University and pilot-line cleanrooms print 150 mm wafers in small lots and set up each exposure by hand. We want to offer them a tabletop mask aligner with ultraviolet light, together with the table that keeps floor vibration out of it.

1. Copy a 7 inch mask (177.8 mm square, 3 mm thick) at 1:1 onto a standard 150 mm wafer, 0.675 mm thick with a 57.5 mm flat.
2. Print in contact, or at a gap of 25 to 50 µm that can be set in steps of 2 µm or finer.
3. Hard contact needs 100 N or more on the wafer, which must stay parallel to the mask.
4. The operator aligns by hand, to 1 µm on front marks and 2 µm on back marks. Travel is at least ±4 mm both ways and ±2° in rotation.
5. Show two marks at once, 50 to 130 mm apart from above and 50 to 90 mm apart from below.
6. Give at least 10 mW/cm² at 365 nm over the whole wafer. The bays have no exhaust duct.
7. The wafer is laid down with tweezers in the open, clear of the mask and the optics.
8. Floor space is 1.2 m wide and 1.1 m deep in use, height 2.0 m, mass 400 kg at most, table included.
9. Supplies: a 230 V, 10 A socket, air at 6 bar, vacuum at -0.8 bar and nitrogen at 2 bar. The room is at 18 to 26 °C.
10. An emergency stop cuts motion and light. Neither the stop, a power cut nor a vacuum failure may drop the mask before it can be unloaded.
11. We expect 40 machines a year. The maker is a precision machining and sheet-metal shop; its circuit boards are FR4 laminate, four layers at most.

## Design

**What has to stay still, and what has to move**

One micrometre between mask and wafer sets the layout. I fix the mask to the frame and move only the wafer, so the moving stack stays low and short. The light must fall straight down through the mask, yet the microscopes need that same place during alignment. One of them has to give way. The lamp house is heavier than the microscopes and its beam should not be disturbed, so the microscopes travel: 200 mm on two size 15 rails. Parked, their hood starts 85 mm behind the axis. The beam aperture is 166 mm across, so 2 mm is left. Fully forward, the objectives reach 75 mm past the axis.

**Getting the light under two metres**

The wafer has 177 cm², so 10 mW/cm² means 1.8 W on it. A mercury lamp gives that easily, but its heat and ozone are normally ducted away, and there is no duct. I take 49 LEDs of 365 nm in a 7 x 7 field, 120 W in all, each in its own polished cup. Two lens arrays and two large lenses even the light out.

Stacked straight above the wafer, this train is too tall. The turning point lies at 1660 mm above the floor and the LEDs 380 mm from it, with a 60 mm heat sink behind. Upright, that ends at 2100 mm before any cover. With a mirror at 45° the train lies down and the lamp house ends at 1798 mm.

The shop's boards are FR4, which conducts heat badly. Each LED therefore stands over filled vias that lead into four heavy copper planes, and the reflector's ribs press the board onto the heat sink. My estimate is 95 °C at the LEDs in 45 °C air, against a limit of 110 °C. That needs a test.

**A quiet table**

The top is granite, 1010 x 760 x 60 mm, about 125 kg. A steel plate of equal mass would be 20.6 mm thick. Bending stiffness goes with E·t³, so granite at 50 GPa is about six times stiffer than steel at 200 GPa. It floats on four air pistons. About 265 kg floats, or 650 N a piston on average. The diaphragm works at a mean diameter of 56 mm, 2463 mm², so it needs 2.6 bar of the 6 available. Each piston has a flange that floats 3 mm either way between two plates, so a stuck levelling valve cannot push the slab off. How much floor vibration still gets through isn't shown: the natural frequency has to be worked out from the air volume in the pots, then the table measured.

**Laying the wafer down**

A drawer is the obvious way out from under the mask. To bring the wafer well clear of it, the tray would have to travel 280 mm and its rear edge would leave the side walls, which means telescopic slides beside the wafer. A pivot needs only two shielded ball bearings in the front right corner. The tray swings 90° and brings the wafer's rear edge 70 mm in front of the mask frame. The price is a slot through the left wall and the front post, where the chuck passes.

The pivot need not be precise, because the tray only delivers. The lift picks the chuck off it with four suction cups, and three cones guide the chuck back into the tray. A bolt that rides on the lift table locks the tray whenever the lift is up.

**Stage, lift and gap**

From the bottom up come an X slide, a Y slide, a crossed roller bearing and the lift. Each alignment axis has a hand micrometer of 0.5 mm pitch against a hardened anvil, with a 10 to 20 N spring to take up play. On the 42 mm thimble, 1 µm is 0.26 mm of movement at the rim, which fingers can manage. X and Y travel ±5 mm. Rotation has 7 mm each way on a 155 mm arm, which is ±2.6°.

The lift is an M10 x 1 screw. Driven directly by a 200-step motor it would move 5 µm a step, too coarse. A 20:60 gear pair brings that to 1.67 µm. The thread's slope is 0.034, well under bronze-on-steel friction, so the gap stays set without current. Three preloaded ball bushes guide the table.

The 22.5 mm of lift is used up as follows: 12 mm to reach the chuck, 9.8 mm to bring the wafer to the mask, and 0.7 mm to press on. In that last stretch three sprung pins yield until wafer and mask are parallel. Over the 123 mm between front and rear pins, 0.7 mm takes out 0.3° of wedge. Then an air brake locks each pin.

For hard contact, nitrogen at up to 0.08 bar pushes the wafer up: 17,670 mm² x 0.008 N/mm² = 141 N. A brake of 270 N grips its pin on two sides; at a friction of 0.15 that is 81 N, plus 14 N from the spring. The front pin takes 37% of a central load, so the head bears about 260 N, less some 25 N for the weight of plate and chuck and for the springs that hold the plate down.

**Holding the mask from above**

The wafer must touch the mask, so I allow no fixed lip under it. A 3 mm groove round a 167 mm square has about 2000 mm². At -0.8 bar it holds 160 N, and the mask weighs 2 N. The mask valve is open without current, so neither the stop button nor a power cut releases it. Behind a non-return valve, a 0.4 l reservoir bridges a failed supply. Unloading takes the lift, though, and so current. Before release, the mask must get thin movable catches at its corners, outside the chuck's seal, that hold it once the vacuum is gone. Their shape and the way to turn them have to be worked out: in contact the chuck's plate lies only 2.2 mm under the mask, and the loading frame carries the mask by the same corners.

**Making forty a year**

Forty frames do not justify a casting that would still need milling on every seat. The base, walls, bridge and slides are 6061 plate, milled and anodised black. I put the seats that must agree on one face, so that they are cut in one set-up; threads in edges cost another. Inner corners get a cutter's radius. The lamp house's side frames are counterbored from both faces, so one piece serves left and right.

Covers are laser-cut and bent, some from stainless 304 and the rest from coated aluminium. The stand is welded steel tube. Anvils and levelling pins are hardened stainless, ground where they bear. The diaphragms and the chuck's seal are moulded, since nothing else gives their thin folds. The chuck is hard-anodised, with its seat lapped after milling.

I buy rails, bearings, micrometers, motors, lenses, cameras, valves and switchgear.

**Order of assembly**

The stand is welded, the isolators fitted and the slab laid on. The stage is built on the bench and goes onto the base plate, followed by the bottom microscopes, tray, walls, mask frame, carriage and top microscopes. The portal and bridge close the rear, and the underframe and feet go on from below. Then the whole is lifted onto the slab. The lamp house, built aside, is bolted to the bridge. The console follows from the right, and two steel links join it to the aligner. The remaining covers, the monitor and the chuck come last.

**Check against the brief**

1. Formats: met. The seat is 152 mm across, and the mask window is 156 mm.
2. Gap steps: met by calculation, 1.67 µm. The real gap is to be measured.
3. Hard contact: force met by calculation, 141 N at the regulator's end. Parallelism depends on brake friction, to be tested.
4. Travel: met, ±5 mm and ±2.6°. The 1 and 2 µm accuracies are to be tested.
5. Marks: met. The objectives move from 40 to 150 mm apart above the mask and from 40 to 100 mm apart below.
6. Light: I expect 20 mW/cm², to be tested. No duct is needed.
7. Loading: met, 70 mm clear of the mask frame.
8. Size: met. It is 1010 mm wide, about 950 mm deep with the tray out and the hoses looped behind, and 1798 mm high. Mass is estimated at 325 kg, to be weighed.
9. Supplies: met. 450 W is 2 A at 230 V, of the socket's 10 A. The brakes' 270 N are reckoned at 6 bar and the mask's 160 N at -0.8 bar; nitrogen is throttled from 2 bar to 0.08 bar. The LED estimate, in 45 °C air, covers a room at 26 °C; how far the alignment drifts between 18 and 26 °C is to be tested.
10. Stop and mask: met for the stop, which cuts the axis motors and the UV LEDs but leaves the mask's vacuum on, and for a power cut while the house vacuum lasts. Not met for a vacuum failure until the catches are there. How long the reservoir holds is to be tested.
11. Boards: met for the material, as all three are FR4. The LED board has four layers; the other two must keep to that limit.

Some weak spots stay open. The reservoir is meant for minutes of unloading, not a night without vacuum; the catches are for that. Each pair of objectives shares one focus motor and one Y axis, so the mask must be squared as it is loaded; how closely has to be worked out from the cameras' field, and how level it must lie from the depth of focus. The lamp covers need a tool but have no interlock; a closed inner housing keeps the beam in, but it unscrews too, so the covers need a switch that cuts the LEDs. Below the lamp house it crosses 150 mm of open air to the mask frame, and at 20 mW/cm² an eye there reaches the daily limit of 1 J/cm² in 50 s. Before release, an amber screen that stops 365 nm must close this gap at the front and sides, outside the path of the microscopes. Its shape and fixing have to be worked out: fully forward, the microscopes' hood stops only 3 mm behind the face of the lamp house's skirt, and their tower runs past the lamp house at the left. The model does not yet have this screen, the covers' switch or the mask's catches.

design.py (build123d, millimetres) builds the pieces and their assembly, and ends with product, the parts list, where each made piece names the folder of its shop programs. Its other words: bodies: what moves as one, the first standing still; joins: how the copies of a body hold; joints: a tree, each at 0 in the pose drawn; stops: copies that meet at the end of a range; couples: gears, screws, belts and cables; followers: pushed along until they touch; springs: their two ends; order: each copy with the way it comes from, and how far; show: about six seconds of the product at work; yearly: how many are made in a year; spec: the ratings, loads, sizes and flows of such a product; drives: what moves each axis; tools: tool points with their payload; harnesses: wires and cables with their ends, holds and runs, cut to length. Part 1 of 13:

FILE: design.py
"""x = y = 0 is the exposure axis. A piece that has a Span is dimensioned from that axis and the floor, and has its own origin in the middle of its underside."""

import math
from collections import Counter
from copy import copy
from functools import cache
from itertools import accumulate, count, permutations

from build123d import *


RIGHT, LEFT, BACK, FRONT, UP, DOWN = (1, 0, 0), (-1, 0, 0), (0, 1, 0), (0, -1, 0), (0, 0, 1), (0, 0, -1)
SIDES = (-1, 1)
CUT = Mode.SUBTRACT


def about(middle, size):
    return middle - size / 2, middle + size / 2


def seat(point, up=UP, across=None):
    """A place whose z points along up."""
    return Location(Plane(point, x_dir=across or (BACK if abs(up[0]) > 0.9 else RIGHT), z_dir=up))


def grid(xs, ys, zs):
    """All points with these coordinates; each is a number or several."""
    xs, ys, zs = (v if isinstance(v, (tuple, list)) else (v,) for v in (xs, ys, zs))
    return [(x, y, z) for x in xs for y in ys for z in zs]


def ring(radius, count, z, start=0):
    angles = [math.radians(start + 360 * k / count) for k in range(count)]
    return [(radius * math.cos(a), radius * math.sin(a), z) for a in angles]


def row(pitch, count, middle=0):
    return [middle + pitch * (k - (count - 1) / 2) for k in range(count)]


def point(place, x=0, y=0, z=0):
    return tuple((place * Pos(x, y, z)).position)


def way(place, along=UP):
    return tuple(Vector(point(place, *along)) - place.position)


def saddle(at, up, along):
    """The place of a tie mount whose saddle stands on this point."""
    return seat(at, up, along) * Pos(0, -TIE_SADDLE)


class Span:
    """The room that a piece or feature takes: from and to along x, y and z."""

    def __init__(self, x, y, z):
        self.x, self.y, self.z = (tuple(sorted(v)) for v in (x, y, z))
        (self.x0, self.x1), (self.y0, self.y1), (self.z0, self.z1) = self.x, self.y, self.z
        self.xm, self.ym, self.zm = (sum(v) / 2 for v in (x, y, z))
        self.size = (self.x1 - self.x0, self.y1 - self.y0, self.z1 - self.z0)
        self.place = Pos(self.xm, self.ym, self.z0)
        self.datum = Plane.XY.shift_origin((-self.xm, -self.ym, 0)).offset(-self.z0)


class Screws:
    """A pattern of like screws: points on the face that they enter, the way their heads look, how deep the heads are sunk, and the frames in which it repeats."""

    used = Counter()  # patterns of one name are numbered on

    def __init__(self, name, size, points, up=UP, sink=0, frames=(Pos(),)):
        self.name, self.size, self.sink, self.up, self.frames = name, size, sink, up, frames
        self.kind, thread = size.split(" M")
        self.d, self.length = map(float, thread.split("x"))
        self.seats = [seat(p, up) * Pos(0, 0, -sink) for p in points]
        self.first = self.used[name] + 1
        self.used[name] += len(points) * len(frames)

    def within(self, *frames):
        """The same pattern in other frames; with none, once, just as its points are given."""
        other = copy(self)
        other.frames = frames or (Pos(),)
        return other

    def places(self):
        return [frame * place for frame in self.frames for place in self.seats]

    def names(self, *frames):
        count = len(self.seats)
        return [f"{self.name}-{self.first + k * count + n}" for k in frames or range(len(self.frames)) for n in range(count)]


class Dowels:
    """Pairs of upright dowels across a joint, given by their points on it: half of each is pressed into the lower piece, and the upper one slips over the rest.

    A wide pair gives the angle of its line; its second dowel stands in a slot along that line.
    """

    def __init__(self, name, size, points, line=None):
        self.name, self.size, self.points = name, size, points
        self.holes, self.slots = (points, []) if line is None else (points[::2], [Pos(p) * Rot(180, 0, line) for p in points[1::2]])
        self.places = [Pos(x, y, z - size[1] / 2) for x, y, z in points]
        self.names = [f"{name}-{k + 1}" for k in range(len(points))]


def rail_holes(rail, length):
    return grid(row(rail["pitch"], int((length - 12) // rail["pitch"]) + 1), 0, rail["high"])


def block_holes(rail, above=0):
    return grid(about(0, rail["holes"][0]), about(0, rail["holes"][1]), rail["top"] + above)


def motor_holes(motor, above=0):
    return grid(about(0, motor["holes"]), about(0, motor["holes"]), above)


def nut_holes(lead):
    return grid(about(0, lead["holes"]), 0, -lead["flange"][1])


# ---------------------------------------------------------------- Sizes: standard parts
PITCH = {2.5: 0.45, 3: 0.5, 4: 0.7, 5: 0.8, 6: 1, 8: 1.25, 10: 1.5, 12: 1.75}
CLEARANCE = {2.5: 2.9, 3: 3.4, 4: 4.5, 5: 5.5, 6: 6.6, 8: 9}
COUNTERBORE = {2.5: 5, 3: 6.5, 4: 8, 5: 10, 6: 11, 8: 15}
CAP_HEAD = {2.5: (4.5, 2), 3: (5.5, 2.5), 4: (7, 3), 5: (8.5, 4), 6: (10, 5), 8: (13, 6)}  # diameter, key
BUTTON_HEAD = {3: (5.7, 2), 4: (7.6, 2.5), 6: (10.5, 4)}
SUNK_HEAD = 2.24  # times the thread
THIN_NUT = {3: (5.5, 1.5), 4: (7, 2.2), 8: (13, 4), 10: (16, 5), 12: (18, 6)}  # across flats, height
PRESS = 0.02  # interference of pressed seats
PLAY = 0.04  # clearance of sliding seats
UNDERCUT_R = 1  # at the shoulders of hardened pins
BEARING_608, BEARING_6002 = (8, 22, 7), (15, 32, 9)  # bore, outside, width
BUSH_8, BUSH_12 = (8, 15, 45), (12, 21, 57)  # ball bushes: bore, outside, length
POST_PILOT, BUSH_BOND = 3.5, 0.1  # a post's ground end stands in a seat; the bushes float in their adhesive until the posts are tight
RAIL_12 = dict(width=12, high=8, waist=10, pitch=25, hole=3.5, head=6, sink=4.5, top=13, gap=3, block=(34.7, 27), steel=21.7, holes=(15, 20), thread=3, deep=3.5)
RAIL_15 = dict(width=15, high=15, waist=11, pitch=60, hole=4.5, head=7.5, sink=5.3, top=28, gap=4.3, block=(61.4, 34), steel=39.4, holes=(26, 26), thread=4, deep=5)
MOTOR_11 = dict(side=28, long=45, holes=23, thread=2.5, deep=3.5, shaft=5)
MOTOR_PILOT = 22
MOTOR_11_SOCKET = seat((0, MOTOR_11["side"] / 2 + 3, 4 - MOTOR_11["long"]), BACK)
LEAD_5 = dict(d=5, lead=1, long=85, flange=(20, 3), barrel=(9, 10), holes=15, hole=2.9)
STOP_PIN = (8, 30)
STOP_PIN_DEEP = 10
PANEL_HOLE, PANEL_THREAD, PANEL_SHEET = 22.3, 22, 2  # 22 mm panel controls

# ---------------------------------------------------------------- Sizes: lift motor, carriage motor and tube fitting
STEPPER_NEMA_S = 42.3  # side of the square flange
STEPPER_NEMA_L = 40  # body length behind the flange's face
STEPPER_NEMA_P = 31  # pitch of the four screw holes
STEPPER_NEMA_HOLE = 3  # screw hole: thread's diameter (NEMA 8 to 17, tapped) or through hole (23, 34)
STEPPER_NEMA_DEEP = 4.5  # depth of the screw hole
STEPPER_NEMA_PILOT = 22  # centring boss's diameter
STEPPER_NEMA_PH = 2  # centring boss's height
STEPPER_NEMA_D = 5  # shaft diameter
STEPPER_NEMA_SL = 24  # shaft's length from the flange's face
STEPPER_NEMA_FLAT = 4.5  # from the flat, or the keyway's floor, to the shaft's far side; equal to D if round
STEPPER_NEMA_CUT = 5  # width of the flat or keyway
STEPPER_NEMA_CL = 15  # length of the flat or keyway from the shaft's end
STEPPER_NEMA_FRONT = 8  # front end cap's thickness
STEPPER_NEMA_REAR = 9  # rear end cap's thickness
STEPPER_NEMA_CH = 4.5  # chamfer of the four corners
STEPPER_NEMA_HEAD = 0  # room cut in the corners for screw heads, radius; 0 if the holes are tapped
STEPPER_NEMA_WIRE = 1.2  # lead's outer diameter

STEPPER_SCREW_S = 42.3  # side of the square flange
STEPPER_SCREW_L = 40  # body length behind the flange's face
STEPPER_SCREW_P = 31  # pitch of the four screw holes
STEPPER_SCREW_HOLE = 3  # tapped screw hole's thread
STEPPER_SCREW_DEEP = 4.5  # depth of the screw hole
STEPPER_SCREW_PILOT = 22  # centring boss's diameter
STEPPER_SCREW_PH = 2  # centring boss's height
STEPPER_SCREW_D = 8  # screw's outer diameter
STEPPER_SCREW_SL = 300  # screw's length from the flange's face
STEPPER_SCREW_FRONT = 8  # front end cap's thickness
STEPPER_SCREW_REAR = 9  # rear end cap's thickness
STEPPER_SCREW_CH = 4.5  # chamfer of the four corners
STEPPER_SCREW_NUT = 22  # nut flange's diameter
STEPPER_SCREW_NT = 3.5  # nut flange's thickness
STEPPER_SCREW_NB = 10.2  # nut barrel's diameter
STEPPER_SCREW_NL = 15  # nut's whole length
STEPPER_SCREW_NP = 16  # circle of the nut's four screw holes
STEPPER_SCREW_NH = 3.5  # nut's screw hole
MOTOR_17 = dict(holes=STEPPER_NEMA_P, shaft=STEPPER_NEMA_D)
LEAD_8 = dict(d=STEPPER_SCREW_D, lead=8, flange=(STEPPER_SCREW_NUT, STEPPER_SCREW_NT), barrel=(STEPPER_SCREW_NB, 10), holes=STEPPER_SCREW_NP)
HOSE_D, FITTING_H = 4, 15
PORT, PORT_CORE, PORT_REACH, ELBOW_H, ELBOW_REACH = 5, 4.2, 3.5, 9, 15  # M5 air ports and their fittings
SENSOR, SENSOR_HOLES, SENSOR_SINK = Span((-4.5, 22.5), about(0, 10), (0, 6)), (9, 17), 3  # flat sensor; it looks up from over its origin
FLAG_L, FLAG_W, FLAG_T = 20, 12, 1  # each sensor sees a bonded steel flag, surely from 2.4 away
SENSOR_GAP = FLAG_T + 1  # from its face to the piece that carries the flag
SENSOR_TAIL = seat((SENSOR.x1 + 4, 0, SENSOR.zm), RIGHT)
TIE_MOUNT, TIE_FOOT, TIE_SADDLE = Span(about(0, 9), (-5, 15), (0, 6)), 2, 10
TIE_PAD_W, TIE_SLOT = 19, (6, 2.5)  # adhesive mount; a tie's slot in sheet
STANDOFF_D, STANDOFF_L = 4.2, 8  # self-clinching, M3
SOCKETS = {"USB-A": (12.5, 5.2, 9), "USB-B": (8.5, 7.8, 9), "USB-C": (8.4, 2.6, 6.2), "RJ45": (11.9, 6.9, 14), "HDMI": (14, 4.6, 9), "JST GH 2": (4, 4.2, 3), "JST PH 4": (10, 4.6, 4.5),
           "JST PH 5": (12, 4.6, 4.5), "JST XH 2": (7.5, 5.8, 5), "JST XH 3": (10, 5.8, 5), "pluggable 5.08 2": (10.4, 8.6, 8)}  # wide, high, deep
WIRE_ENTRY, TAB_L = (3.6, 8), 7  # of a screw or spring terminal; a blade
PLUG_L = {"USB-A": 24, "USB-B": 24, "USB-C": 20, "RJ45": 22, "HDMI": 30, "C13": 44, "C14": 44, "JST PH 4": 2.4}  # out of their sockets
WIRE_D = {"AWG26": 1, "AWG24": 1.4, "AWG22": 1.6, "AWG18": 1.8, "0.5": 1.7, "0.75": 2.3, "1": 2.6, "1.5": 3}
EARTH_STUD, EARTH_LUG, LOCK_WASHER = (4, 20), 0.8, (4.3, 8, 0.5)

# ---------------------------------------------------------------- Sizes: isolation table
TABLE_X, TABLE_Y = 170, 127
SLAB = Span(about(TABLE_X, 1010), about(TABLE_Y, 760), (690, 750))  # height above the floor
LEG_W, LEG_D, LEG_WALL = 100, 80, 4
LEG_PITCH_X, LEG_PITCH_Y = 760, 556
LEG_FOOT, LEG_LENGTH = 50, 578
SOLE_T, HEAD_T, CLAMP_T, STAND_THREAD = 10, 12, 10, 12
LEGS = [Pos(x, y, LEG_FOOT) for y in about(TABLE_Y, LEG_PITCH_Y) for x in about(TABLE_X, LEG_PITCH_X)]  # the front pair first
SOLES = [leg * Pos(0, 0, -SOLE_T) for leg in LEGS]
STAND_FEET = [leg * Pos(0, 0, -LEG_FOOT) for leg in LEGS]
STAND_NUTS = [sole * Pos(0, 0, -THIN_NUT[STAND_THREAD][1]) for sole in SOLES]
ISOLATORS = [leg * Pos(0, 0, LEG_LENGTH + HEAD_T) for leg in LEGS]
BEAM_W, BEAM_H, BEAM_WALL, BEAM_PITCH, UPPER_BEAM_Z, LOWER_BEAM_Z = 50, 100, 3, 730, 540, 140
UPPER_BEAMS = [seat((TABLE_X + side * BEAM_PITCH / 2, TABLE_Y, UPPER_BEAM_Z), BACK, (side, 0, 0)) for side in SIDES]
LOWER_BEAMS = [seat((x, TABLE_Y, LOWER_BEAM_Z), BACK) for x in about(TABLE_X, BEAM_PITCH)]
REAR_BEAM = seat((TABLE_X, TABLE_Y + LEG_PITCH_Y / 2, LOWER_BEAM_Z), RIGHT)
POT_D, POT_BORE, POT_DEEP, POT_FLOOR, POT_FLANGE, POT_FLANGE_T = 66, 60, 44, 6, 74, 3
BAFFLE_Z, BAFFLE_T, ORIFICE = -20, 4, 1
PISTON_D, PISTON_FOOT, PISTON_PAD, DIAPHRAGM_T, ROLL_GAP, ROLL_CROWN = 50, -8, 70, 1, 6, 9
PISTON_TOP = SLAB.z0 - LEG_FOOT - LEG_LENGTH - HEAD_T
BEAD_T, BEAD_SQUEEZE = 2.5, 0.6  # the diaphragm's rim
PISTON_FLANGE, PISTON_FLANGE_T, FLOAT, KEEPER_T, ISOLATOR_HOLES = 80, 4, 3, 5, (about(0, 82), about(0, 60))  # the flange floats between clamp plate and keeper
KEEPER_Z = CLAMP_T + PISTON_FLANGE_T + 2 * FLOAT
SLAB_CHAMFER = 2
SLAB_INSERT = (20, 30)  # M10, for lifting eyes
SLAB_INSERTS = [Pos(p) for p in grid(about(TABLE_X, 600), about(TABLE_Y, 420), SLAB.z1)]
GROMMET_D, GROMMET_SEAT = 20, seat((0, LEG_D / 2, 400), BACK)  # the air hoses leave each leg
GROMMETS = [leg * GROMMET_SEAT for leg in LEGS]
LEG_EARTH = seat((0, LEG_D / 2, 500), BACK)
BEAM_VENT = 5  # for welding
VALVE_PITCH, VALVE_HOLES, VALVE_SPACER_HOLE = 430, 48, 10.5
LEVELLING_VALVES = [seat((TABLE_X + side * (BEAM_PITCH + BEAM_W) / 2, TABLE_Y + end * VALVE_PITCH / 2, UPPER_BEAMS[0].position.Z), UP, (side, 0, 0))
                    for side, end in ((1, -1), (1, 1), (-1, 1))]
VALVE_SPACERS = [valve * seat((0, 0, z), LEFT) for valve in LEVELLING_VALVES for z in about(0, VALVE_HOLES)]
LEG_PANEL_W, LEG_PANEL_H, LEG_PANEL_Z = 80, 260, 438
LEG_PANEL = seat((0, -LEG_D / 2 - PANEL_SHEET, LEG_PANEL_Z), FRONT)
LEG_PANELS = [leg * LEG_PANEL for leg in LEGS[:2]]
REGULATOR_YS, GAUGE_Y = row(84, 3, -4), 68
REGULATORS = [LEG_PANELS[1] * Pos(0, y) for y in REGULATOR_YS]
TABLE_GAUGE = LEG_PANELS[0] * Pos(0, GAUGE_Y)
VALVE_PORTS, REGULATOR_PORTS, GAUGE_PORT = grid(10, about(0, 16), -40), grid(about(0, 18), 0, -42), (0, 0, -20)  # inlet, outlet
POT_INLET = (0, 20, -POT_DEEP)
POT_PORTS = [pot * seat(POT_INLET, DOWN) for pot in ISOLATORS]
REGULATOR_INLETS, REGULATOR_OUTLETS = ([place * seat(port, DOWN, FRONT) for place in REGULATORS] for port in REGULATOR_PORTS)
VALVE_FITTINGS = [valve * seat(port, DOWN) for valve in LEVELLING_VALVES for port in VALVE_PORTS]
GAUGE_FITTING = TABLE_GAUGE * seat(GAUGE_PORT, DOWN, BACK)
ISOLATOR_SCREWS = Screws("Isolator screw", "ISO7380 M6x35", grid(*ISOLATOR_HOLES, KEEPER_Z + KEEPER_T), frames=ISOLATORS)
VALVE_SCREWS = Screws("Levelling valve screw", "ISO7380 M6x60", grid(-BEAM_W, 0, about(0, VALVE_HOLES)), LEFT, frames=LEVELLING_VALVES)
LEG_PANEL_SCREWS = Screws("Panel screw", "ISO7380 M3x6", grid(about(0, 68), row(122, 3), 0), frames=LEG_PANELS)

# ---------------------------------------------------------------- Sizes: bases and frame
DECK = 885
BASE_PLATE = Span((-265, 244), (-245, 422), (DECK - 18, DECK))
CONSOLE_DECK = Span((245, 635), BASE_PLATE.y, BASE_PLATE.z)
UNDERFRAME_Z, STRIP_T, BAR_T = (BASE_PLATE.z0 - 70, BASE_PLATE.z0), 15, 20
STRIP_YS = (BASE_PLATE.y0 + STRIP_T / 2, BASE_PLATE.y1 - STRIP_T / 2)
BASE_STRIPS = [Pos(BASE_PLATE.xm, y, UNDERFRAME_Z[0]) for y in STRIP_YS]
CONSOLE_STRIPS = [Pos(CONSOLE_DECK.xm, y, UNDERFRAME_Z[0]) for y in STRIP_YS]
BAR_XS = (BASE_PLATE.x0 + BAR_T / 2, -158, 204, CONSOLE_DECK.x0 + BAR_T / 2, CONSOLE_DECK.x1 - BAR_T / 2)
BARS = [Pos(x, BASE_PLATE.ym, UNDERFRAME_Z[0]) for x in BAR_XS]
FOOT_PITCH, FOOT_THREAD, FOOT_HEIGHT = 596, 10, 70
BASE_FEET = [Pos(x, y, SLAB.z1) for x in BAR_XS[1:] for y in about(BASE_PLATE.ym, FOOT_PITCH)]
NUT_RECESS = 6  # the feet's lock nuts lie in the bars
BASE_FOOT_NUTS = [foot * Pos(0, 0, UNDERFRAME_Z[0] + NUT_RECESS - THIN_NUT[FOOT_THREAD][1] - SLAB.z1) for foot in BASE_FEET]
LIFT_WELL = 145  # room for the lift motor
LIFT_LEAD_HOLE, COLUMN_HOLE, LEAD_HOLE_D = (88, 366, DECK), (0, 20, 70), 20  # for the leads of the lift and carriage motors
WALL_IN, WALL_OUT, WALL_TOP, BED_TOP, PORTAL_Y = 170, 200, 1074, 1094, 322
WALL_X = (WALL_IN + WALL_OUT) / 2
SWING_SLOT_Z, SWING_SLOT_X, SWING_SLOT_Y = 1040, -247, 48  # the chuck swings through the left wall and the front post
LEFT_WALL = Span((-WALL_OUT, -WALL_IN), (-110, PORTAL_Y), (DECK, WALL_TOP))
RIGHT_WALL = Span((WALL_IN, WALL_OUT), (-150, PORTAL_Y), (DECK, WALL_TOP))
RIGHT_WALL_THROAT = (-80, 1020)
WALL_WINDOW = Span((-WALL_OUT, WALL_OUT), (150, 240), (910, 960))  # way for hoses and cables
FRONT_POST = Span((BASE_PLATE.x0, -218), (-185, -140), (DECK, WALL_TOP))
LEFT_BED = Span((BASE_PLATE.x0, -WALL_IN), (FRONT_POST.y0, PORTAL_Y), (WALL_TOP, BED_TOP))
RIGHT_BED = Span((WALL_IN, 226), (-168, PORTAL_Y), (WALL_TOP, BED_TOP))
BRIDGE = Span((BASE_PLATE.x0, 242), (PORTAL_Y, BASE_PLATE.y1), (1247, 1265))
COLUMNS = [Pos(side * WALL_X, BRIDGE.ym, DECK) for side in SIDES]
SKIN = 1.5
SIDE_SHEET = Span((BASE_PLATE.x0 - SKIN, BASE_PLATE.x0), (FRONT_POST.y0, BASE_PLATE.y1), (UNDERFRAME_Z[0], BRIDGE.z1))
SIDE_SHEET_STEP = 60
PORTAL_FRONT = Span(BRIDGE.x, (PORTAL_Y - SKIN, PORTAL_Y), (1132, BRIDGE.z0))
PORTAL_SIDE = Span((BRIDGE.x1, BRIDGE.x1 + SKIN), BRIDGE.y, (DECK, BRIDGE.z1))
PORTAL_BACK = Span(BRIDGE.x, (BRIDGE.y1, BRIDGE.y1 + PANEL_SHEET), (DECK, BRIDGE.z0))
GUARD_T, GUARD_W, GUARD_D, GUARD_DEEP = 2, 50, 76, 32
STOP_BUTTON = seat((FRONT_POST.xm, FRONT_POST.y0 - GUARD_T, 980), FRONT)
STOP_WALL, STOP_TRAVEL = 3, 5
STOP_GUARD_SCREW = Screws("Panel screw", "ISO7380 M3x6", [(0, -27, 0)], frames=[STOP_BUTTON])
BAR_SCREWS = Screws("Underframe screw", "ISO4762 M5x40", grid(0, (-255, 20, 255), 0), DOWN, 38, BARS)
BASE_LINK = (28, 44, 5)  # two plates make the aligner and its console one unit on eight feet
BASE_LINKS = [Pos(BASE_PLATE.x1 - 1, y, DECK) for y in (-30, 290)]
BASE_LINK_SCREWS = Screws("Base link screw", "ISO4762 M5x16", grid(about(0, 16), about(0, 26), BASE_LINK[2]), frames=BASE_LINKS)
WALL_DOWELS = Dowels("Wall dowel", (6, 20), grid((-WALL_X, WALL_X), (0, 250), DECK), 90)
BED_DOWELS = Dowels("Bed dowel", (6, 20), grid(-WALL_X, (120, 312), WALL_TOP) + grid(WALL_X, (15, 312), WALL_TOP), 90)
BASE_STRIP_SCREWS = Screws("Underframe screw", "ISO4762 M5x40", grid(row(340, 2), 0, 0), DOWN, 38, BASE_STRIPS)
CONSOLE_STRIP_SCREWS = Screws("Underframe screw", "ISO4762 M5x40", grid(row(240, 2), 0, 0), DOWN, 38, CONSOLE_STRIPS)
WALL_SCREWS = Screws("Frame screw", "ISO4762 M8x25", grid((-WALL_X, WALL_X), (-50, 115, 280), BASE_PLATE.z0), DOWN, 9)
COLUMN_SCREWS = Screws("Frame screw", "ISO4762 M8x25", grid(0, row(50, 2, -5), BASE_PLATE.z0 - DECK), DOWN, 9, COLUMNS)
BRIDGE_SCREWS = Screws("Frame screw", "ISO4762 M8x25", grid(0, row(70, 2), BRIDGE.z1 - DECK), UP, 9, COLUMNS)
POST_SCREWS = Screws("Post screw", "ISO4762 M6x25", grid(-232, about(FRONT_POST.ym, 24), BASE_PLATE.z0), DOWN, 7)
POST_TOP_SCREWS = Screws("Post screw", "ISO4762 M6x25", grid((FRONT_POST.x0 + SWING_SLOT_X) / 2, about(FRONT_POST.ym, 24), BED_TOP), UP, 7)
LEFT_BED_SCREWS = Screws("Bed screw", "ISO4762 M6x25", grid(-WALL_X, (85, 195, 255), BED_TOP), UP, 7)
RIGHT_BED_SCREWS = Screws("Bed screw", "ISO4762 M6x25", grid(WALL_X, (-45, 85, 255), BED_TOP), UP, 7)
SIDE_SHEET_SCREWS = Screws("Cover screw", "ISO7380 M4x8", grid(SIDE_SHEET.x0, about(BRIDGE.ym, 70), BRIDGE.zm) + grid(SIDE_SHEET.x0, row(240, 3, 140), BASE_PLATE.zm)
                           + grid(SIDE_SHEET.x0, FRONT_POST.ym, (925, 1028)), LEFT)
PORTAL_FRONT_SCREWS = Screws("Cover screw", "ISO7380 M4x8", grid(0, PORTAL_FRONT.y0 - BRIDGE.ym, (265, 330)), FRONT, frames=COLUMNS)
PORTAL_BACK_SCREWS = Screws("Cover screw", "ISO7380 M4x8", grid(0, PORTAL_BACK.y1 - BRIDGE.ym, (40, 330)), BACK, frames=COLUMNS)
PORTAL_SIDE_SCREWS = Screws("Cover screw", "ISO7380 M4x8", grid(PORTAL_SIDE.x1, about(BRIDGE.ym, 70), BRIDGE.zm), RIGHT)

# ---------------------------------------------------------------- Sizes: alignment stage
STAGE_BASE = Span((-168, 168), (-145, 125), (DECK, DECK + 10))
X_PLATE = Span((-164, 132), (-142, 155), (STAGE_BASE.z1 + RAIL_12["top"], STAGE_BASE.z1 + RAIL_12["top"] + 12))
Y_PLATE = Span((-163, 112), (-155, 115), (X_PLATE.z1 + RAIL_12["top"], X_PLATE.z1 + RAIL_12["top"] + 16))
X_PLATE_EDGE, Y_PLATE_EDGE = -120, -112
STAGE_RAIL, STAGE_GAUGE, STAGE_BLOCK_PITCH, STAGE_TRAVEL = 145, 190, 96, 5
X_RAILS = [Pos(0, y, STAGE_BASE.z1) for y in about(0, STAGE_GAUGE)]
Y_RAILS = [Location((x, 0, X_PLATE.z1), (0, 0, 90)) for x in about(0, STAGE_GAUGE)]
X_BLOCKS = [rail * Pos(x, 0) for rail in X_RAILS for x in about(0, STAGE_BLOCK_PITCH)]
Y_BLOCKS = [rail * Pos(x, 0) for rail in Y_RAILS for x in about(0, STAGE_BLOCK_PITCH)]
ROLLER_BORE, ROLLER_D, ROLLER_B, ROLLER_PITCH, ROLLER = 70, 100, 13, 84.2, 3.5  # crossed roller bearing
ROLLER_SEAT = Pos(0, 0, Y_PLATE.z1 - ROLLER_B)
OUTER_SHOULDER, INNER_SHOULDER, HUB_RISE, HUB_BORE, HUB_DISC_T, CLAMP_RING_T = 92, 78, 5, 18, 5, 4
CLAMP_RING_D, CLAMP_RING_NIP = 124, 0.3  # the plate is relieved, so that the ring bears on the bearing alone
ROTATION_PLATE = Span((-126, 100), (-126, 50), (Y_PLATE.z1 + HUB_RISE, Y_PLATE.z1 + HUB_RISE + 10))
ARM_ANGLE, ARM_RADIUS, ARM_SPRING_RADIUS, ARM_W, ARM_TRAVEL = 45, 155, 133, 20, 7
ARM = Rot(0, 0, ARM_ANGLE)  # the rotation arm lies along its -x

# Each micrometer's place: the face of its holder, the spindle along +y
SPINDLE_PITCH, SPINDLE_REACH, SPINDLE_D, STEM_D = 0.5, 37, 8, 12
HOLDER_W, HOLDER_T, HOLDER_TOP, HOLDER_SLIT, ANVIL_T, ANVIL_W = 28, 20, 17, 1.5, 16, 24
X_MICROMETER = Location((STAGE_BASE.x1, -130, 964), (0, 0, 90))
Y_MICROMETER = Pos(-150, -138, 955)
TURN_MICROMETER = ARM * Pos(-ARM_RADIUS, -ANVIL_T / 2 - SPINDLE_REACH, 977)
MICROMETERS = [X_MICROMETER, Y_MICROMETER, TURN_MICROMETER]
MICROMETER_HEADS = [place * Rot(90, 0, 0) for place in MICROMETERS]
HOLDER_HEIGHTS = [place.position.Z - plate.z1 for place, plate in zip(MICROMETERS, (STAGE_BASE, X_PLATE, Y_PLATE))]
HOLDERS = [place * Pos(0, HOLDER_T / 2, -height) for place, height in zip(MICROMETERS, HOLDER_HEIGHTS)]
ANVIL_HEIGHTS = [place.position.Z - plate.z1 for place, plate in zip(MICROMETERS, (X_PLATE, Y_PLATE, ROTATION_PLATE))]
ANVILS = [place * Pos(0, SPINDLE_REACH + ANVIL_T / 2, -height) for place, height in zip(MICROMETERS, ANVIL_HEIGHTS)]
RETURN_D, RETURN_WIRE, RETURN_POCKET, RETURN_HEIGHT, RETURN_GAP, RETURN_DEEP, RETURN_SEAT = 6.5, 0.8, 7, 20, 15, 20, 10
SPRING_BLOCKS = [Location((X_PLATE_EDGE - RETURN_GAP, -40, STAGE_BASE.z1), (0, 0, 90)), Pos(-60, Y_PLATE.y1 + RETURN_GAP, X_PLATE.z1),
                 ARM * Pos(-ARM_SPRING_RADIUS, ANVIL_T / 2 + RETURN_GAP, Y_PLATE.z1)]
RETURN_LENGTH, RETURN_FREE, RETURN_COILS = RETURN_DEEP + RETURN_GAP + RETURN_SEAT, 65, 26  # 15 N in the middle, 10 to 20 over the travel
RETURN_SPRINGS = [place * seat((0, RETURN_DEEP, RETURN_HEIGHT), FRONT) for place in SPRING_BLOCKS]
STAGE_GUARD = Span((-117, 24), (Y_PLATE_EDGE - 2, Y_PLATE_EDGE), (Y_PLATE.z0 + 1, 1028))

LIFT_TRAVEL, FEED_D, FEED_PITCH, FEED_TOP, FEED_FOOT = 22.5, 10, 1, 66, -30  # heights from the roller bearing's seat
GEAR_MODULE, PINION_TEETH, WHEEL_TEETH, BACKLASH = 0.8, 20, 60, 0.1
WHEEL_Z, WHEEL_FOOT, PINION_Z, PINION_FOOT, GRUB_Z = (-15, -9), -24, (-16, -8), -23, -19.5
WHEEL_HUB, PINION_HUB, FEED_FLAT = 18, 12, (3.5, 5.5)  # the flat: from the axis, long
MOTOR_OFFSET = GEAR_MODULE * (PINION_TEETH + WHEEL_TEETH) / 2
MOTOR_PLATE_Z, PILLAR_RADIUS = (-32, -27), 30
LIFT_MOTOR = ROLLER_SEAT * Location((0, MOTOR_OFFSET, MOTOR_PLATE_Z[0]), (0, 0, -90))
FEED_BEARINGS = [ROLLER_SEAT * Pos(0, 0, z) for z in (0, BEARING_608[2])]
PINION = ROLLER_SEAT * Pos(0, MOTOR_OFFSET)
MOTOR_PILLARS = [ROLLER_SEAT * Pos(p) for p in ring(PILLAR_RADIUS, 4, MOTOR_PLATE_Z[1], 180)[:3]]
LIFT_TABLE = Span((-102, 102), (-97, 64), (ROTATION_PLATE.z1 + 4, ROTATION_PLATE.z1 + 16))
LIFT_EAR = Span((93, 141), (-33, -3), LIFT_TABLE.z)  # the tray's bolt stays on it over the stage's whole travel
FEED_NUT = Pos(0, 0, LIFT_TABLE.z0)
FEED_NUT_D, FEED_NUT_FLANGE, FEED_NUT_T = 16, 34, 6
LIFT_POSTS = [Pos(x, y, ROTATION_PLATE.z1) for x, y in ((-88, -5), (88, -5), (0, -42))]
LIFT_POST_L = BUSH_8[2] + LIFT_TRAVEL
LIFT_PRELOAD = 0.004  # the lift's bushes have ball cages whose bore is this much under their posts, which are ground to match: the table has no play
PIN_HOUSINGS = [Location((x, y, LIFT_TABLE.z1), (0, 0, turn)) for x, y, turn in ((0, -78, -90), (-88, 45, 90), (88, 45, -90))]  # the rear brakes point outward, clear of the bottom microscopes
PIN_D, PIN_COLLAR, PIN_COLLAR_Z, PIN_YIELD, PIN_SEAT, HOUSING_W, HOUSING_D, HOUSING_H, BRAKE_Z = 8, 11, (20, 23), 1.5, 5, 36, 26, 49, 31
# Each brake holds its pin with 81 N at a friction of 0.15. With the springs they bear 238 N on the chuck's middle; the nitrogen under a wafer gives 140 N at most.
BRAKE_SIDE, BRAKE_LONG, BRAKE_HOLES, BRAKE_ROD, BRAKE_NOSE, BRAKE_FORCE = 39.5, 44, 26, 10, 6, 270  # compact cylinder 25 x 5, ISO 21287
BRAKES = [place * seat((0, HOUSING_D / 2, BRAKE_Z), BACK) for place in PIN_HOUSINGS]
BRAKE_STROKE = HOUSING_D / 2 - PIN_D / 2 - BRAKE_NOSE
BRAKE_VENT, BRAKE_PORT = grid(0, BRAKE_SIDE / 2, (6, BRAKE_LONG - 6))  # single-acting: a spring frees the pin
BRAKE_FITTINGS = [brake * seat(BRAKE_PORT, BACK) * Rot(0, 0, turn) for brake, turn in zip(BRAKES, (45, 160, 20))]  # the air comes in at the right and passes the front
PIN_SPRING_D, PIN_SPRING_WIRE, PIN_SPRING_FREE, PIN_SPRING_COILS = 10, 1, 29.5, 8  # 14 N each
PIN_STEM, PIN_NECK, PIN_PAD_D, PIN_PAD_T = 6, 7, 10, 2
PIN_BALL, PIN_SEAT_D, PIN_SEAT_Z, VEE_ROOT = PIN_D - PLAY, 10, (-1.8, 3.2), 2  # the cone and the vee, both of 90 degrees; heights from the ball's tip
PIN_APEX = (math.sqrt(2) - 1) * PIN_BALL / 2
VEE = [(y, PIN_APEX - abs(y)) for y in (-PIN_SEAT_D / 2, PIN_SEAT_D / 2, VEE_ROOT / 2, -VEE_ROOT / 2)]
LEVELLING_PLATE = Span(about(0, 190), about(0, 180), (1039, 1051))
PLATE_CORNER, PLATE_WINDOW = 32.5, (146, 64)  # the corners are cut back to pass the tray's cone seats
PIN_TIP = LEVELLING_PLATE.z0 + PIN_SEAT - LIFT_TABLE.z1
WEDGE_ANGLE, WEDGE_TURN = 0.3, 0.002  # degrees: the tilt, and the turn about z that comes with tilting on cone, vee and flat
CUP_D, CUP_H, CUP_PITCH, CUP_SQUEEZE = 30, 4, 128, 0.8  # the lips stand proud until the chuck lands on the plate
CUP_Z = LEVELLING_PLATE.z1 + CUP_SQUEEZE - CUP_H
CUPS = [Pos(p) for p in grid(about(0, CUP_PITCH), about(0, CUP_PITCH), CUP_Z)]
VACUUM_RINGS, WAFER_PORT_ANGLE = (10, 62, 67), -45
WAFER_PORT = ring(VACUUM_RINGS[2], 1, 0, WAFER_PORT_ANGLE)[0][:2]
CHAMBER_PORT, CONTACT_PORT = (-38, -47), (-38, -67)  # the contact chamber's vacuum enters the chuck's underside, and opens between the wafer and the contact seal
PORT_CUP_D, CUP_STEM, BOSS_D, BOSS_H = 25, 4, 14, 3  # the stage carries the port cup up to 9.8 off the port, which stays inside its lip
PORT_CUP = Pos(*CHAMBER_PORT, CUP_Z)
PLATE_FITTINGS = [seat((*p, LEVELLING_PLATE.z0 - drop), DOWN) for p, drop in ((point(CUPS[2])[:2], BOSS_H), (CHAMBER_PORT, 0))]
GALLERY_D, GALLERY_X, GALLERY_Z, GALLERY_MOUTHS, GALLERY_NOTCH = 2.5, -76, LEVELLING_PLATE.z0 + 3, (80, -70), 6.5
GALLERIES = [*[(seat((GALLERY_MOUTHS[0], y, GALLERY_Z), RIGHT), GALLERY_MOUTHS[0] - GALLERY_X + 3) for y in about(0, CUP_PITCH)],
             (seat((GALLERY_X, GALLERY_MOUTHS[1], GALLERY_Z), FRONT), CUP_PITCH / 2 - GALLERY_MOUTHS[1] + 3)]  # mouth and depth; they join the four cups
CONE_SEAT, PIN_PAD = (place * Pos(0, 0, PIN_TIP) for place in PIN_HOUSINGS[:2])
VEE_SEAT = seat(point(PIN_HOUSINGS[2], z=PIN_TIP), UP, tuple(PIN_HOUSINGS[2].position - PIN_HOUSINGS[0].position))  # its groove points at the cone
HOLD_DOWNS = ((-20, -52), (-88, 18), (88, 18))
ANCHOR_STEM, ANCHOR_COLLAR = 5, 2.5
SPRING_ANCHORS = [seat((*p, z), up) for z, up in ((LIFT_TABLE.z1, UP), (LEVELLING_PLATE.z0, DOWN)) for p in HOLD_DOWNS]
HOLD_SPRINGS = [anchor * Pos(0, 0, ANCHOR_COLLAR) for anchor in SPRING_ANCHORS[:3]]
HOLD_D, HOLD_WIRE, HOLD_FREE, HOLD_COILS = 5, 0.5, 30, 44  # 3 N each
HOLD_LENGTH = LEVELLING_PLATE.z0 - LIFT_TABLE.z1 - 2 * ANCHOR_COLLAR
LIFT_SENSOR = Location((0, ROTATION_PLATE.y1 - SENSOR.x1, LIFT_TABLE.z0 - SENSOR_GAP - SENSOR.z1), (0, 0, 90))

STAGE_SCREWS = Screws("Stage screw", "ISO4762 M6x20", grid(about(0, 304), (-10, 110), STAGE_BASE.z1) + grid(152, -90, STAGE_BASE.z1))
STAGE_FRONT_SCREW = Screws("Stage screw", "ISO4762 M6x20", [(-130, -125, BASE_PLATE.z0)], DOWN, 7)
STAGE_DOWELS = Dowels("Stage dowel", (6, 20), grid(about(0, 304), 50, DECK), 0)
GALLERY_PLUGS = Screws("Gallery plug", "ISO4026 M3x4", [(0, 0, 0)], frames=[mouth for mouth, _ in GALLERIES])  # set in sealant
X_RAIL_SCREWS = Screws("Rail screw", "ISO4762 M3x10", rail_holes(RAIL_12, STAGE_RAIL), UP, RAIL_12["sink"], X_RAILS)
Y_RAIL_SCREWS = Screws("Rail screw", "ISO4762 M3x10", rail_holes(RAIL_12, STAGE_RAIL), UP, RAIL_12["sink"], Y_RAILS)
X_BLOCK_SCREWS = Screws("Rail block screw", "ISO4762 M3x10", block_holes(RAIL_12, X_PLATE.size[2]), UP, 5, X_BLOCKS)
Y_BLOCK_SCREWS = Screws("Rail block screw", "ISO4762 M3x10", block_holes(RAIL_12, Y_PLATE.size[2]), UP, 9, Y_BLOCKS)
HOLDER_SCREWS = Screws("Holder screw", "ISO4762 M4x20", grid(about(0, 16), 0, -10), DOWN, 5, HOLDERS)
HOLDER_CLAMP_SCREWS = Screws("Holder clamp screw", "ISO4762 M4x20", [(HOLDER_W / 2, HOLDER_T / 2, 11.5)], RIGHT, 5, MICROMETERS)
ANVIL_SCREWS = Screws("Anvil screw", "ISO4762 M4x12", grid(about(0, 12), 0, -10), DOWN, 5, ANVILS)
SPRING_BLOCK_SCREWS = Screws("Spring block screw", "ISO4762 M3x30", grid(about(0, 16), 12.5, 26), UP, 3.5, SPRING_BLOCKS)
GUARD_SCREWS = Screws("Cover screw", "ISO7380 M4x8", grid((-20, 12), STAGE_GUARD.y0, Y_PLATE.zm), FRONT)
CLAMP_RING_SCREWS = Screws("Clamp ring screw", "ISO10642 M3x10", ring(56, 8, ROLLER_B + CLAMP_RING_T), frames=[ROLLER_SEAT])
HUB_DISC_SCREWS = Screws("Clamp ring screw", "ISO10642 M3x10", ring(19, 4, -HUB_DISC_T, 45), DOWN, frames=[ROLLER_SEAT])
HUB_SCREWS = Screws("Plate screw", "ISO4762 M4x12", ring(28, 4, ROTATION_PLATE.z1 - ROLLER_SEAT.position.Z, 45), UP, 5, [ROLLER_SEAT])
PILLAR_SCREWS = Screws("Motor pillar screw", "ISO4762 M4x40", ring(PILLAR_RADIUS, 4, MOTOR_PLATE_Z[0], 180)[:3], DOWN, frames=[ROLLER_SEAT])
LIFT_MOTOR_SCREWS = Screws("Lift motor screw", "ISO4762 M3x8", motor_holes(MOTOR_17, 5), frames=[LIFT_MOTOR])
WHEEL_GRUB = Screws("Wheel set screw", "ISO4026 M3x5", [(8.5, 0, GRUB_Z)], RIGHT, frames=[ROLLER_SEAT])
PINION_GRUB = Screws("Set screw", "ISO4026 M3x4", [(6, 0, GRUB_Z)], RIGHT, frames=[PINION])
FEED_NUT_SCREWS = Screws("Drive nut screw", "ISO4762 M3x10", ring(13, 4, LIFT_TABLE.size[2]), UP, 7.5, [FEED_NUT])
HOUSING_SCREWS = Screws("Pin housing screw", "ISO4762 M4x12", [(-8.5, -8.5, -LIFT_TABLE.size[2]), (8.5, 8.5, -LIFT_TABLE.size[2])], DOWN, 7, PIN_HOUSINGS)
BRAKE_SCREWS = Screws("Brake screw", "ISO4762 M4x55", [(s * BRAKE_HOLES / 2, -s * BRAKE_HOLES / 2, BRAKE_LONG) for s in SIDES], frames=BRAKES)

# ---------------------------------------------------------------- Sizes: tray, chuck and mask frame
PIVOT_X, PIVOT_Y, TRAY_SWING = 118, -162, 90
PIVOT_BLOCK = Span((86, 160), (PIVOT_Y - 27, PIVOT_Y + 34), (999, 1046))
PIVOT_POST = Span((134, 156), (-184, -147), (DECK, PIVOT_BLOCK.z0))
FRAME_FITTINGS = [*[seat((PIVOT_POST.x0, y, 952), LEFT) for y in about(PIVOT_POST.ym, 16)], seat((-WALL_IN, -95, 1022), RIGHT)]  # the hoses pass the post and the wall
POST_OUTLETS = [seat((PIVOT_POST.x1, *point(port)[1:]), RIGHT) for port in FRAME_FITTINGS[:2]]
WALL_OUTLET = seat((-WALL_OUT, *point(FRAME_FITTINGS[2])[1:]), LEFT, BACK)
PIVOT_COVER = Span(PIVOT_BLOCK.x, (PIVOT_BLOCK.y0 - SKIN, PIVOT_BLOCK.y0), (PIVOT_BLOCK.z0, PIVOT_BLOCK.z0 + 40))
PIVOT = Pos(PIVOT_X, PIVOT_Y, PIVOT_BLOCK.z1)
PIVOT_SPACER, SPACER_BORE, PIVOT_JOURNAL, SHAFT_FLAT_L, PIVOT_SUNK = 21, BEARING_6002[0] + 0.1, 42, 7, 3.5
CIRCLIP_T, CIRCLIP_GROOVE = 1.2, (33.7, 1.3)  # DIN 472 for a bore of 32
PIVOT_NECK, PIVOT_COLLAR, PIVOT_SHOULDER, PIVOT_WASHER = 17.5, 20, 28, (6.6, 22, 2)
PIVOT_CIRCLIP = PIVOT * Pos(0, 0, -PIVOT_SUNK)
PIVOT_BEARINGS = [PIVOT_CIRCLIP * Pos(0, 0, -depth) for depth in (BEARING_6002[2], 2 * BEARING_6002[2] + PIVOT_SPACER)]
PIVOT_END = PIVOT_BEARINGS[1] * Pos(0, 0, -PIVOT_WASHER[2])  # the journal ends inside the lower bearing, so that the washer clamps the inner rings
DETENT = PIVOT_BEARINGS[0] * Pos(0, 0, -PIVOT_SPACER / 2)  # the middle of the spacer, whose belly has a dimple for each end of the swing
BELLY_D, BELLY_H, SHAFT_FLAT, PLUNGER_D, PLUNGER_L, PLUNGER_BALL, PLUNGER_STROKE, PLUNGER_GAP = 30, 14, 7, 8, 18, 5, 1.5, 0.2
DETENT_LEAD = 1  # degrees: the inner dimple lies past the stop, and draws the tray against it
PLUNGER = DETENT * seat((0, BELLY_D / 2 + PLUNGER_GAP, 0), FRONT)
DIMPLE_TIP = BELLY_D / 2 + PLUNGER_GAP - PLUNGER_STROKE + PLUNGER_BALL / 2 * (1 - math.sqrt(2))
DIMPLES = [Rot(0, 0, turn) * seat((0, DIMPLE_TIP, 0), BACK) for turn in (0, TRAY_SWING + DETENT_LEAD)]
TRAY_Z, TRAY_T, TRAY_W, TRAY_OPENING, CAP_D, CAP_H = 1055, 8, 240, 210, 35, 11
SWUNG = Pos(PIVOT_X, PIVOT_Y) * Rot(0, 0, TRAY_SWING) * Pos(-PIVOT_X, -PIVOT_Y)
TRAY = SWUNG * Pos(0, 0, TRAY_Z)
PIVOT_CAP = TRAY * Pos(PIVOT_X, PIVOT_Y, TRAY_T)
# A bolt stands on an ear of the lift table and rises with it into an ear of the tray, before the levelling plate enters the tray's opening
TRAY_EAR, BOLT_GUIDE = Span((TRAY_W / 2, LIFT_EAR.x1), (-54, -6), (0, TRAY_T)), Span((122, WALL_IN), (-62, -8), (1023, TRAY_Z - SENSOR_GAP - SENSOR.z1))
TRAY_BOLT = Pos(LIFT_EAR.x1 - 10, LIFT_EAR.ym, LIFT_TABLE.z1)
BOLT_D, BOLT_L, BOLT_TIP, BOLT_TAPER, BOLT_HOLE = 8, TRAY_Z - LIFT_TABLE.z1 - 1, 4, 2.5, 9
TRAY_SENSOR = Location((TRAY_EAR.x1 - 2, -38, BOLT_GUIDE.z1), (0, 0, -90))  # it sees the flag under the ear in the last degree of the swing

TRAY_STOP_RADIUS, TRAY_STOP_ANGLE, TRAY_STOP, STOP_GROOVE_DEEP = 25, 90, STOP_PIN, 14
TRAY_STOP_SEAT = Pos(PIVOT_X, PIVOT_Y) * Pos(ring(TRAY_STOP_RADIUS, 1, TRAY_T - TRAY_STOP[1], TRAY_STOP_ANGLE)[0])
BUFFER = (TRAY_STOP[0], 13)  # swung out, the pin meets a buffer; swung in, a damper and then the groove's end
BUFFER_ANGLE = TRAY_STOP_ANGLE + TRAY_SWING + 2 * math.degrees(math.asin(BUFFER[0] / 2 / TRAY_STOP_RADIUS))
TRAY_BUFFER = PIVOT * Pos(ring(TRAY_STOP_RADIUS, 1, -STOP_GROOVE_DEEP, BUFFER_ANGLE)[0])
DAMPER_D, DAMPER_PITCH, DAMPER_L, DAMPER_THREAD, DAMPER_ROD, DAMPER_STROKE, DAMPER_SPARE = 6, 0.75, 33, 12, 2, 5, 1
DAMPER = PIVOT * seat((TRAY_STOP[0] / 2 + DAMPER_SPARE, TRAY_STOP_RADIUS, -9), LEFT)
# Three cones under the chuck find their holes in the tray from anywhere in the stage's travel, and fit one way only
CONE_D, CONE_H, CONE_LAND, CONE_TIP, CONE_SPIGOT, CONE_PITCH, CONE_HOLE, TRAY_CORNER = 26.8, 9.5, 0.8, 0.8, (8, 2), 187, 27, 45
CORNER_POINTS = grid(about(0, CONE_PITCH), about(0, CONE_PITCH), 0)
HOSE_POINT, HOSE_BAY = CORNER_POINTS[2], 109  # the chuck's two hoses hang at the fourth corner, next to the pivot
CONE_POINTS = [p for p in CORNER_POINTS if p != HOSE_POINT]
CHUCK = TRAY * Pos(0, 0, TRAY_T)
WAFER_D, WAFER_T, WAFER_FLAT = 150, 0.675, 57.5  # standard 150 mm wafer
CHUCK_W, CHUCK_T, CHUCK_CORNER, SEAT_D, SEAT_Z = 230, 6, 40, 152, 7.5  # seat: wafer chuck 150
CHUCK_CONES = [CHUCK * Pos(p) for p in CONE_POINTS]
SEAL_LINE = Rot(0, 0, WAFER_PORT_ANGLE) * Pos(0, -8)  # the seal's gallery runs along its x, beside the wafer's
SMALL_PORT, SMALL_PORT_REACH, CHUCK_PORTS = 3, 2.5, [seat(p, DOWN) for p in (HOSE_POINT, point(SEAL_LINE, 124.5))]  # wafer, seal
CHUCK_FITTINGS = [CHUCK * port for port in CHUCK_PORTS]
CHUCK_REACH = (CHUCK_W / 2 - CHUCK_CORNER) * math.sqrt(2) + CHUCK_CORNER
WINDOW, WINDOW_PITCH, PANE, PANE_SUNK = (42, 26), 70, (45, 29, 2), 0.2  # for the bottom microscopes; glazed, so that nitrogen and vacuum stay under the wafer
PANE_SEATS = [Pos(x, 0, SEAT_Z - PANE_SUNK - PANE[2]) for x in about(0, WINDOW_PITCH)]
TWEEZER_NOTCH = Span((-SEAT_D / 2 - 6, 4 - WAFER_D / 2), about(0, 14), (CHUCK_T, SEAT_Z))
GROOVE_W, GROOVE_DEEP = 2, 0.5
# The inflatable seal, of 20 Shore A, lies under the seat's level while the wafer is aligned. Nitrogen from its own valve turns its fold up; from 0.06 bar it meets the mask
SEAL_GROOVE, SEAL_FLOOR, SEAL_TOP, SEAL_LEG, SEAL_WEB, SEAL_FOLD, SEAL_BOND = (78.5, 86.5), 4.8, SEAT_Z - 0.1, 0.8, 0.55, 1, 0.05
SEAL_PORT = point(SEAL_LINE, 82)[:2]
CHUCK_GALLERY_D, CHUCK_RISER_D, CHUCK_PLUG_SUNK = 2, 1.5, 1.5
CHUCK_MOUTHS = [*[line * seat((CHUCK_REACH, 0, CHUCK_T / 2), RIGHT) for line in (Rot(0, 0, WAFER_PORT_ANGLE), SEAL_LINE)], seat((CHAMBER_PORT[0], -CHUCK_W / 2, CHUCK_T / 2), FRONT)]
CHUCK_GALLERIES = [(mouth, round(math.dist(point(mouth)[:2], port)) + 2) for mouth, port in zip(CHUCK_MOUTHS, (WAFER_PORT, SEAL_PORT, CHAMBER_PORT))]  # mouth and depth: wafer, seal, chamber
WAFER_FLAT_Y = -math.sqrt(WAFER_D**2 - WAFER_FLAT**2) / 2
WAFER_STOP, STOP_NOSE, STOP_PROUD, STOP_SINK = (3, 6.5), 2, 0.6, 1  # square-edged sprung pins: lower than a standard wafer; over a thinner one the mask presses them in
WAFER_STOPS = grid(about(0, 40), WAFER_FLAT_Y - STOP_NOSE / 2, 0) + ring((WAFER_D + STOP_NOSE) / 2, 1, 0, 150)  # two at the flat, one at the rim
WAFER_STOP_SEATS = [CHUCK * Pos(p) for p in WAFER_STOPS]
GUIDE_L, GUIDE_W, GUIDE_T, GUIDE_PITCHES = 30, 12, 2.3, {0: (180, 96), 90: (58, 196)}  # a pair on each side locates the loading frame: by their angle, apart in x and y
GUIDE_SEATS = [Location(p, (0, 0, angle)) for angle, (x, y) in GUIDE_PITCHES.items() for p in grid(about(0, x), about(0, y), SEAT_Z - 0.2)]
GUIDES = [CHUCK * place for place in GUIDE_SEATS]
MASK_FRAME = Span(about(0, 314), (-135, 158), (1081, 1101))
FRAME_BAR = Span((-WALL_IN, WALL_IN), (128, MASK_FRAME.y1), (1051, MASK_FRAME.z0))
MASK_W, MASK_T, MASK_HOLDER_W, MASK_WINDOW = 177.8, 3, 225, 156  # standard 7 inch mask
MASK_HOLDER = Pos(0, 0, MASK_FRAME.z0 + MASK_T)
MASK_HOLDER_T = MASK_FRAME.size[2] - MASK_T
HOLDER_KEY = 13  # one rear corner is cut, so that the holder goes in one way only
MASK_PORT, MASK_GALLERY, MASK_SEAL = (66, MASK_WINDOW / 2 + 5.5, 7), 4, (5, 2)  # the mask's vacuum comes through the frame
MASK_PORT_FACE = seat((MASK_PORT[0], MASK_HOLDER_W / 2, MASK_PORT[2]), BACK)
MASK_SEAL_DEEP = 0.75 * MASK_SEAL[1]
MASK_FITTING = seat((MASK_PORT[0], MASK_FRAME.y1, point(MASK_HOLDER, *MASK_PORT)[2]), BACK)
# The mask comes in on the loading frame, rises between four lipless locators and is squared by the rotation micrometer; then the holder takes it by vacuum.
LOCATOR_T, LOCATOR_LEAD = 2.5, 1.5
LOCATORS = [MASK_HOLDER * Rot(0, 0, a) * Pos(MASK_W / 2 + 0.35, 0) for a in range(0, 360, 90)]  # mask nest
LOADER_W, LOADER_T, LOADER_WINDOW, LOADER_NEST, BUMPER, BUMPER_PITCH = 200, 4, 176, MASK_W + 0.2, (8, 2), 140
MASK_SWEEP, BED_RELIEF = 340, 6  # the left rail bed is relieved round the pivot, so that masks to 6.35 thick swing in on the loading frame
HOLDER_CLAMP_T = 3
HOLDER_CLAMPS = [Rot(0, 0, a) * Pos(0, -119, MASK_FRAME.z1) for a in (0, 180)]
STAY_Y, STAY_Z = -95, 1087.5
FRAME_STAYS = [seat((side * MASK_FRAME.x1, STAY_Y, STAY_Z), (side, 0, 0)) for side in SIDES]
PIVOT_POST_SCREWS = Screws("Post screw", "ISO4762 M6x25", grid(PIVOT_POST.xm, about(PIVOT_POST.ym, 20), BASE_PLATE.z0), DOWN, 7)
PIVOT_DOWELS = Dowels("Pivot dowel", (4, 12), grid(about(PIVOT_POST.xm, 12), PIVOT_POST.ym, DECK) + grid(about(PIVOT_POST.xm, 12), PIVOT_POST.ym, PIVOT_POST.z1))
FRAME_DOWELS = Dowels("Mask frame dowel", (6, 20), grid(about(0, 200), FRAME_BAR.ym, FRAME_BAR.z1), 0)
SPACER_GRUB = Screws("Spacer set screw", "ISO4026 M4x5", [(0, -SHAFT_FLAT - 5, 0)], FRONT, frames=[DETENT])
BOLT_GUIDE_SCREWS = Screws("Bolt guide screw", "ISO4762 M5x20", grid(WALL_OUT, about(BOLT_GUIDE.ym, 36), BOLT_GUIDE.zm), RIGHT, 20)
PIVOT_BLOCK_SCREWS = Screws("Pivot block screw", "ISO4762 M5x40", grid(PIVOT_POST.xm, about(PIVOT_POST.ym, 16), PIVOT_BLOCK.z1), UP, 18)
PIVOT_COVER_SCREWS = Screws("Panel screw", "ISO7380 M3x6", grid(about(PIVOT_COVER.xm, 64), PIVOT_COVER.y0, PIVOT_COVER.z0 + 5), FRONT)
PIVOT_CAP_SCREWS = Screws("Pivot cap screw", "ISO10642 M4x25", ring(11, 2, CAP_H, 45), frames=[PIVOT_CAP])
GUIDE_SCREWS = Screws("Guide screw", "ISO10642 M3x6", [(0, 0, 0)], frames=GUIDES)
FRAME_BAR_SCREWS = Screws("Frame bar screw", "ISO4762 M5x40", grid(WALL_OUT, about(0, 14), 0), RIGHT, 5.5, [Location((0, FRAME_BAR.ym, 1062), (0, 0, a)) for a in (0, 180)])
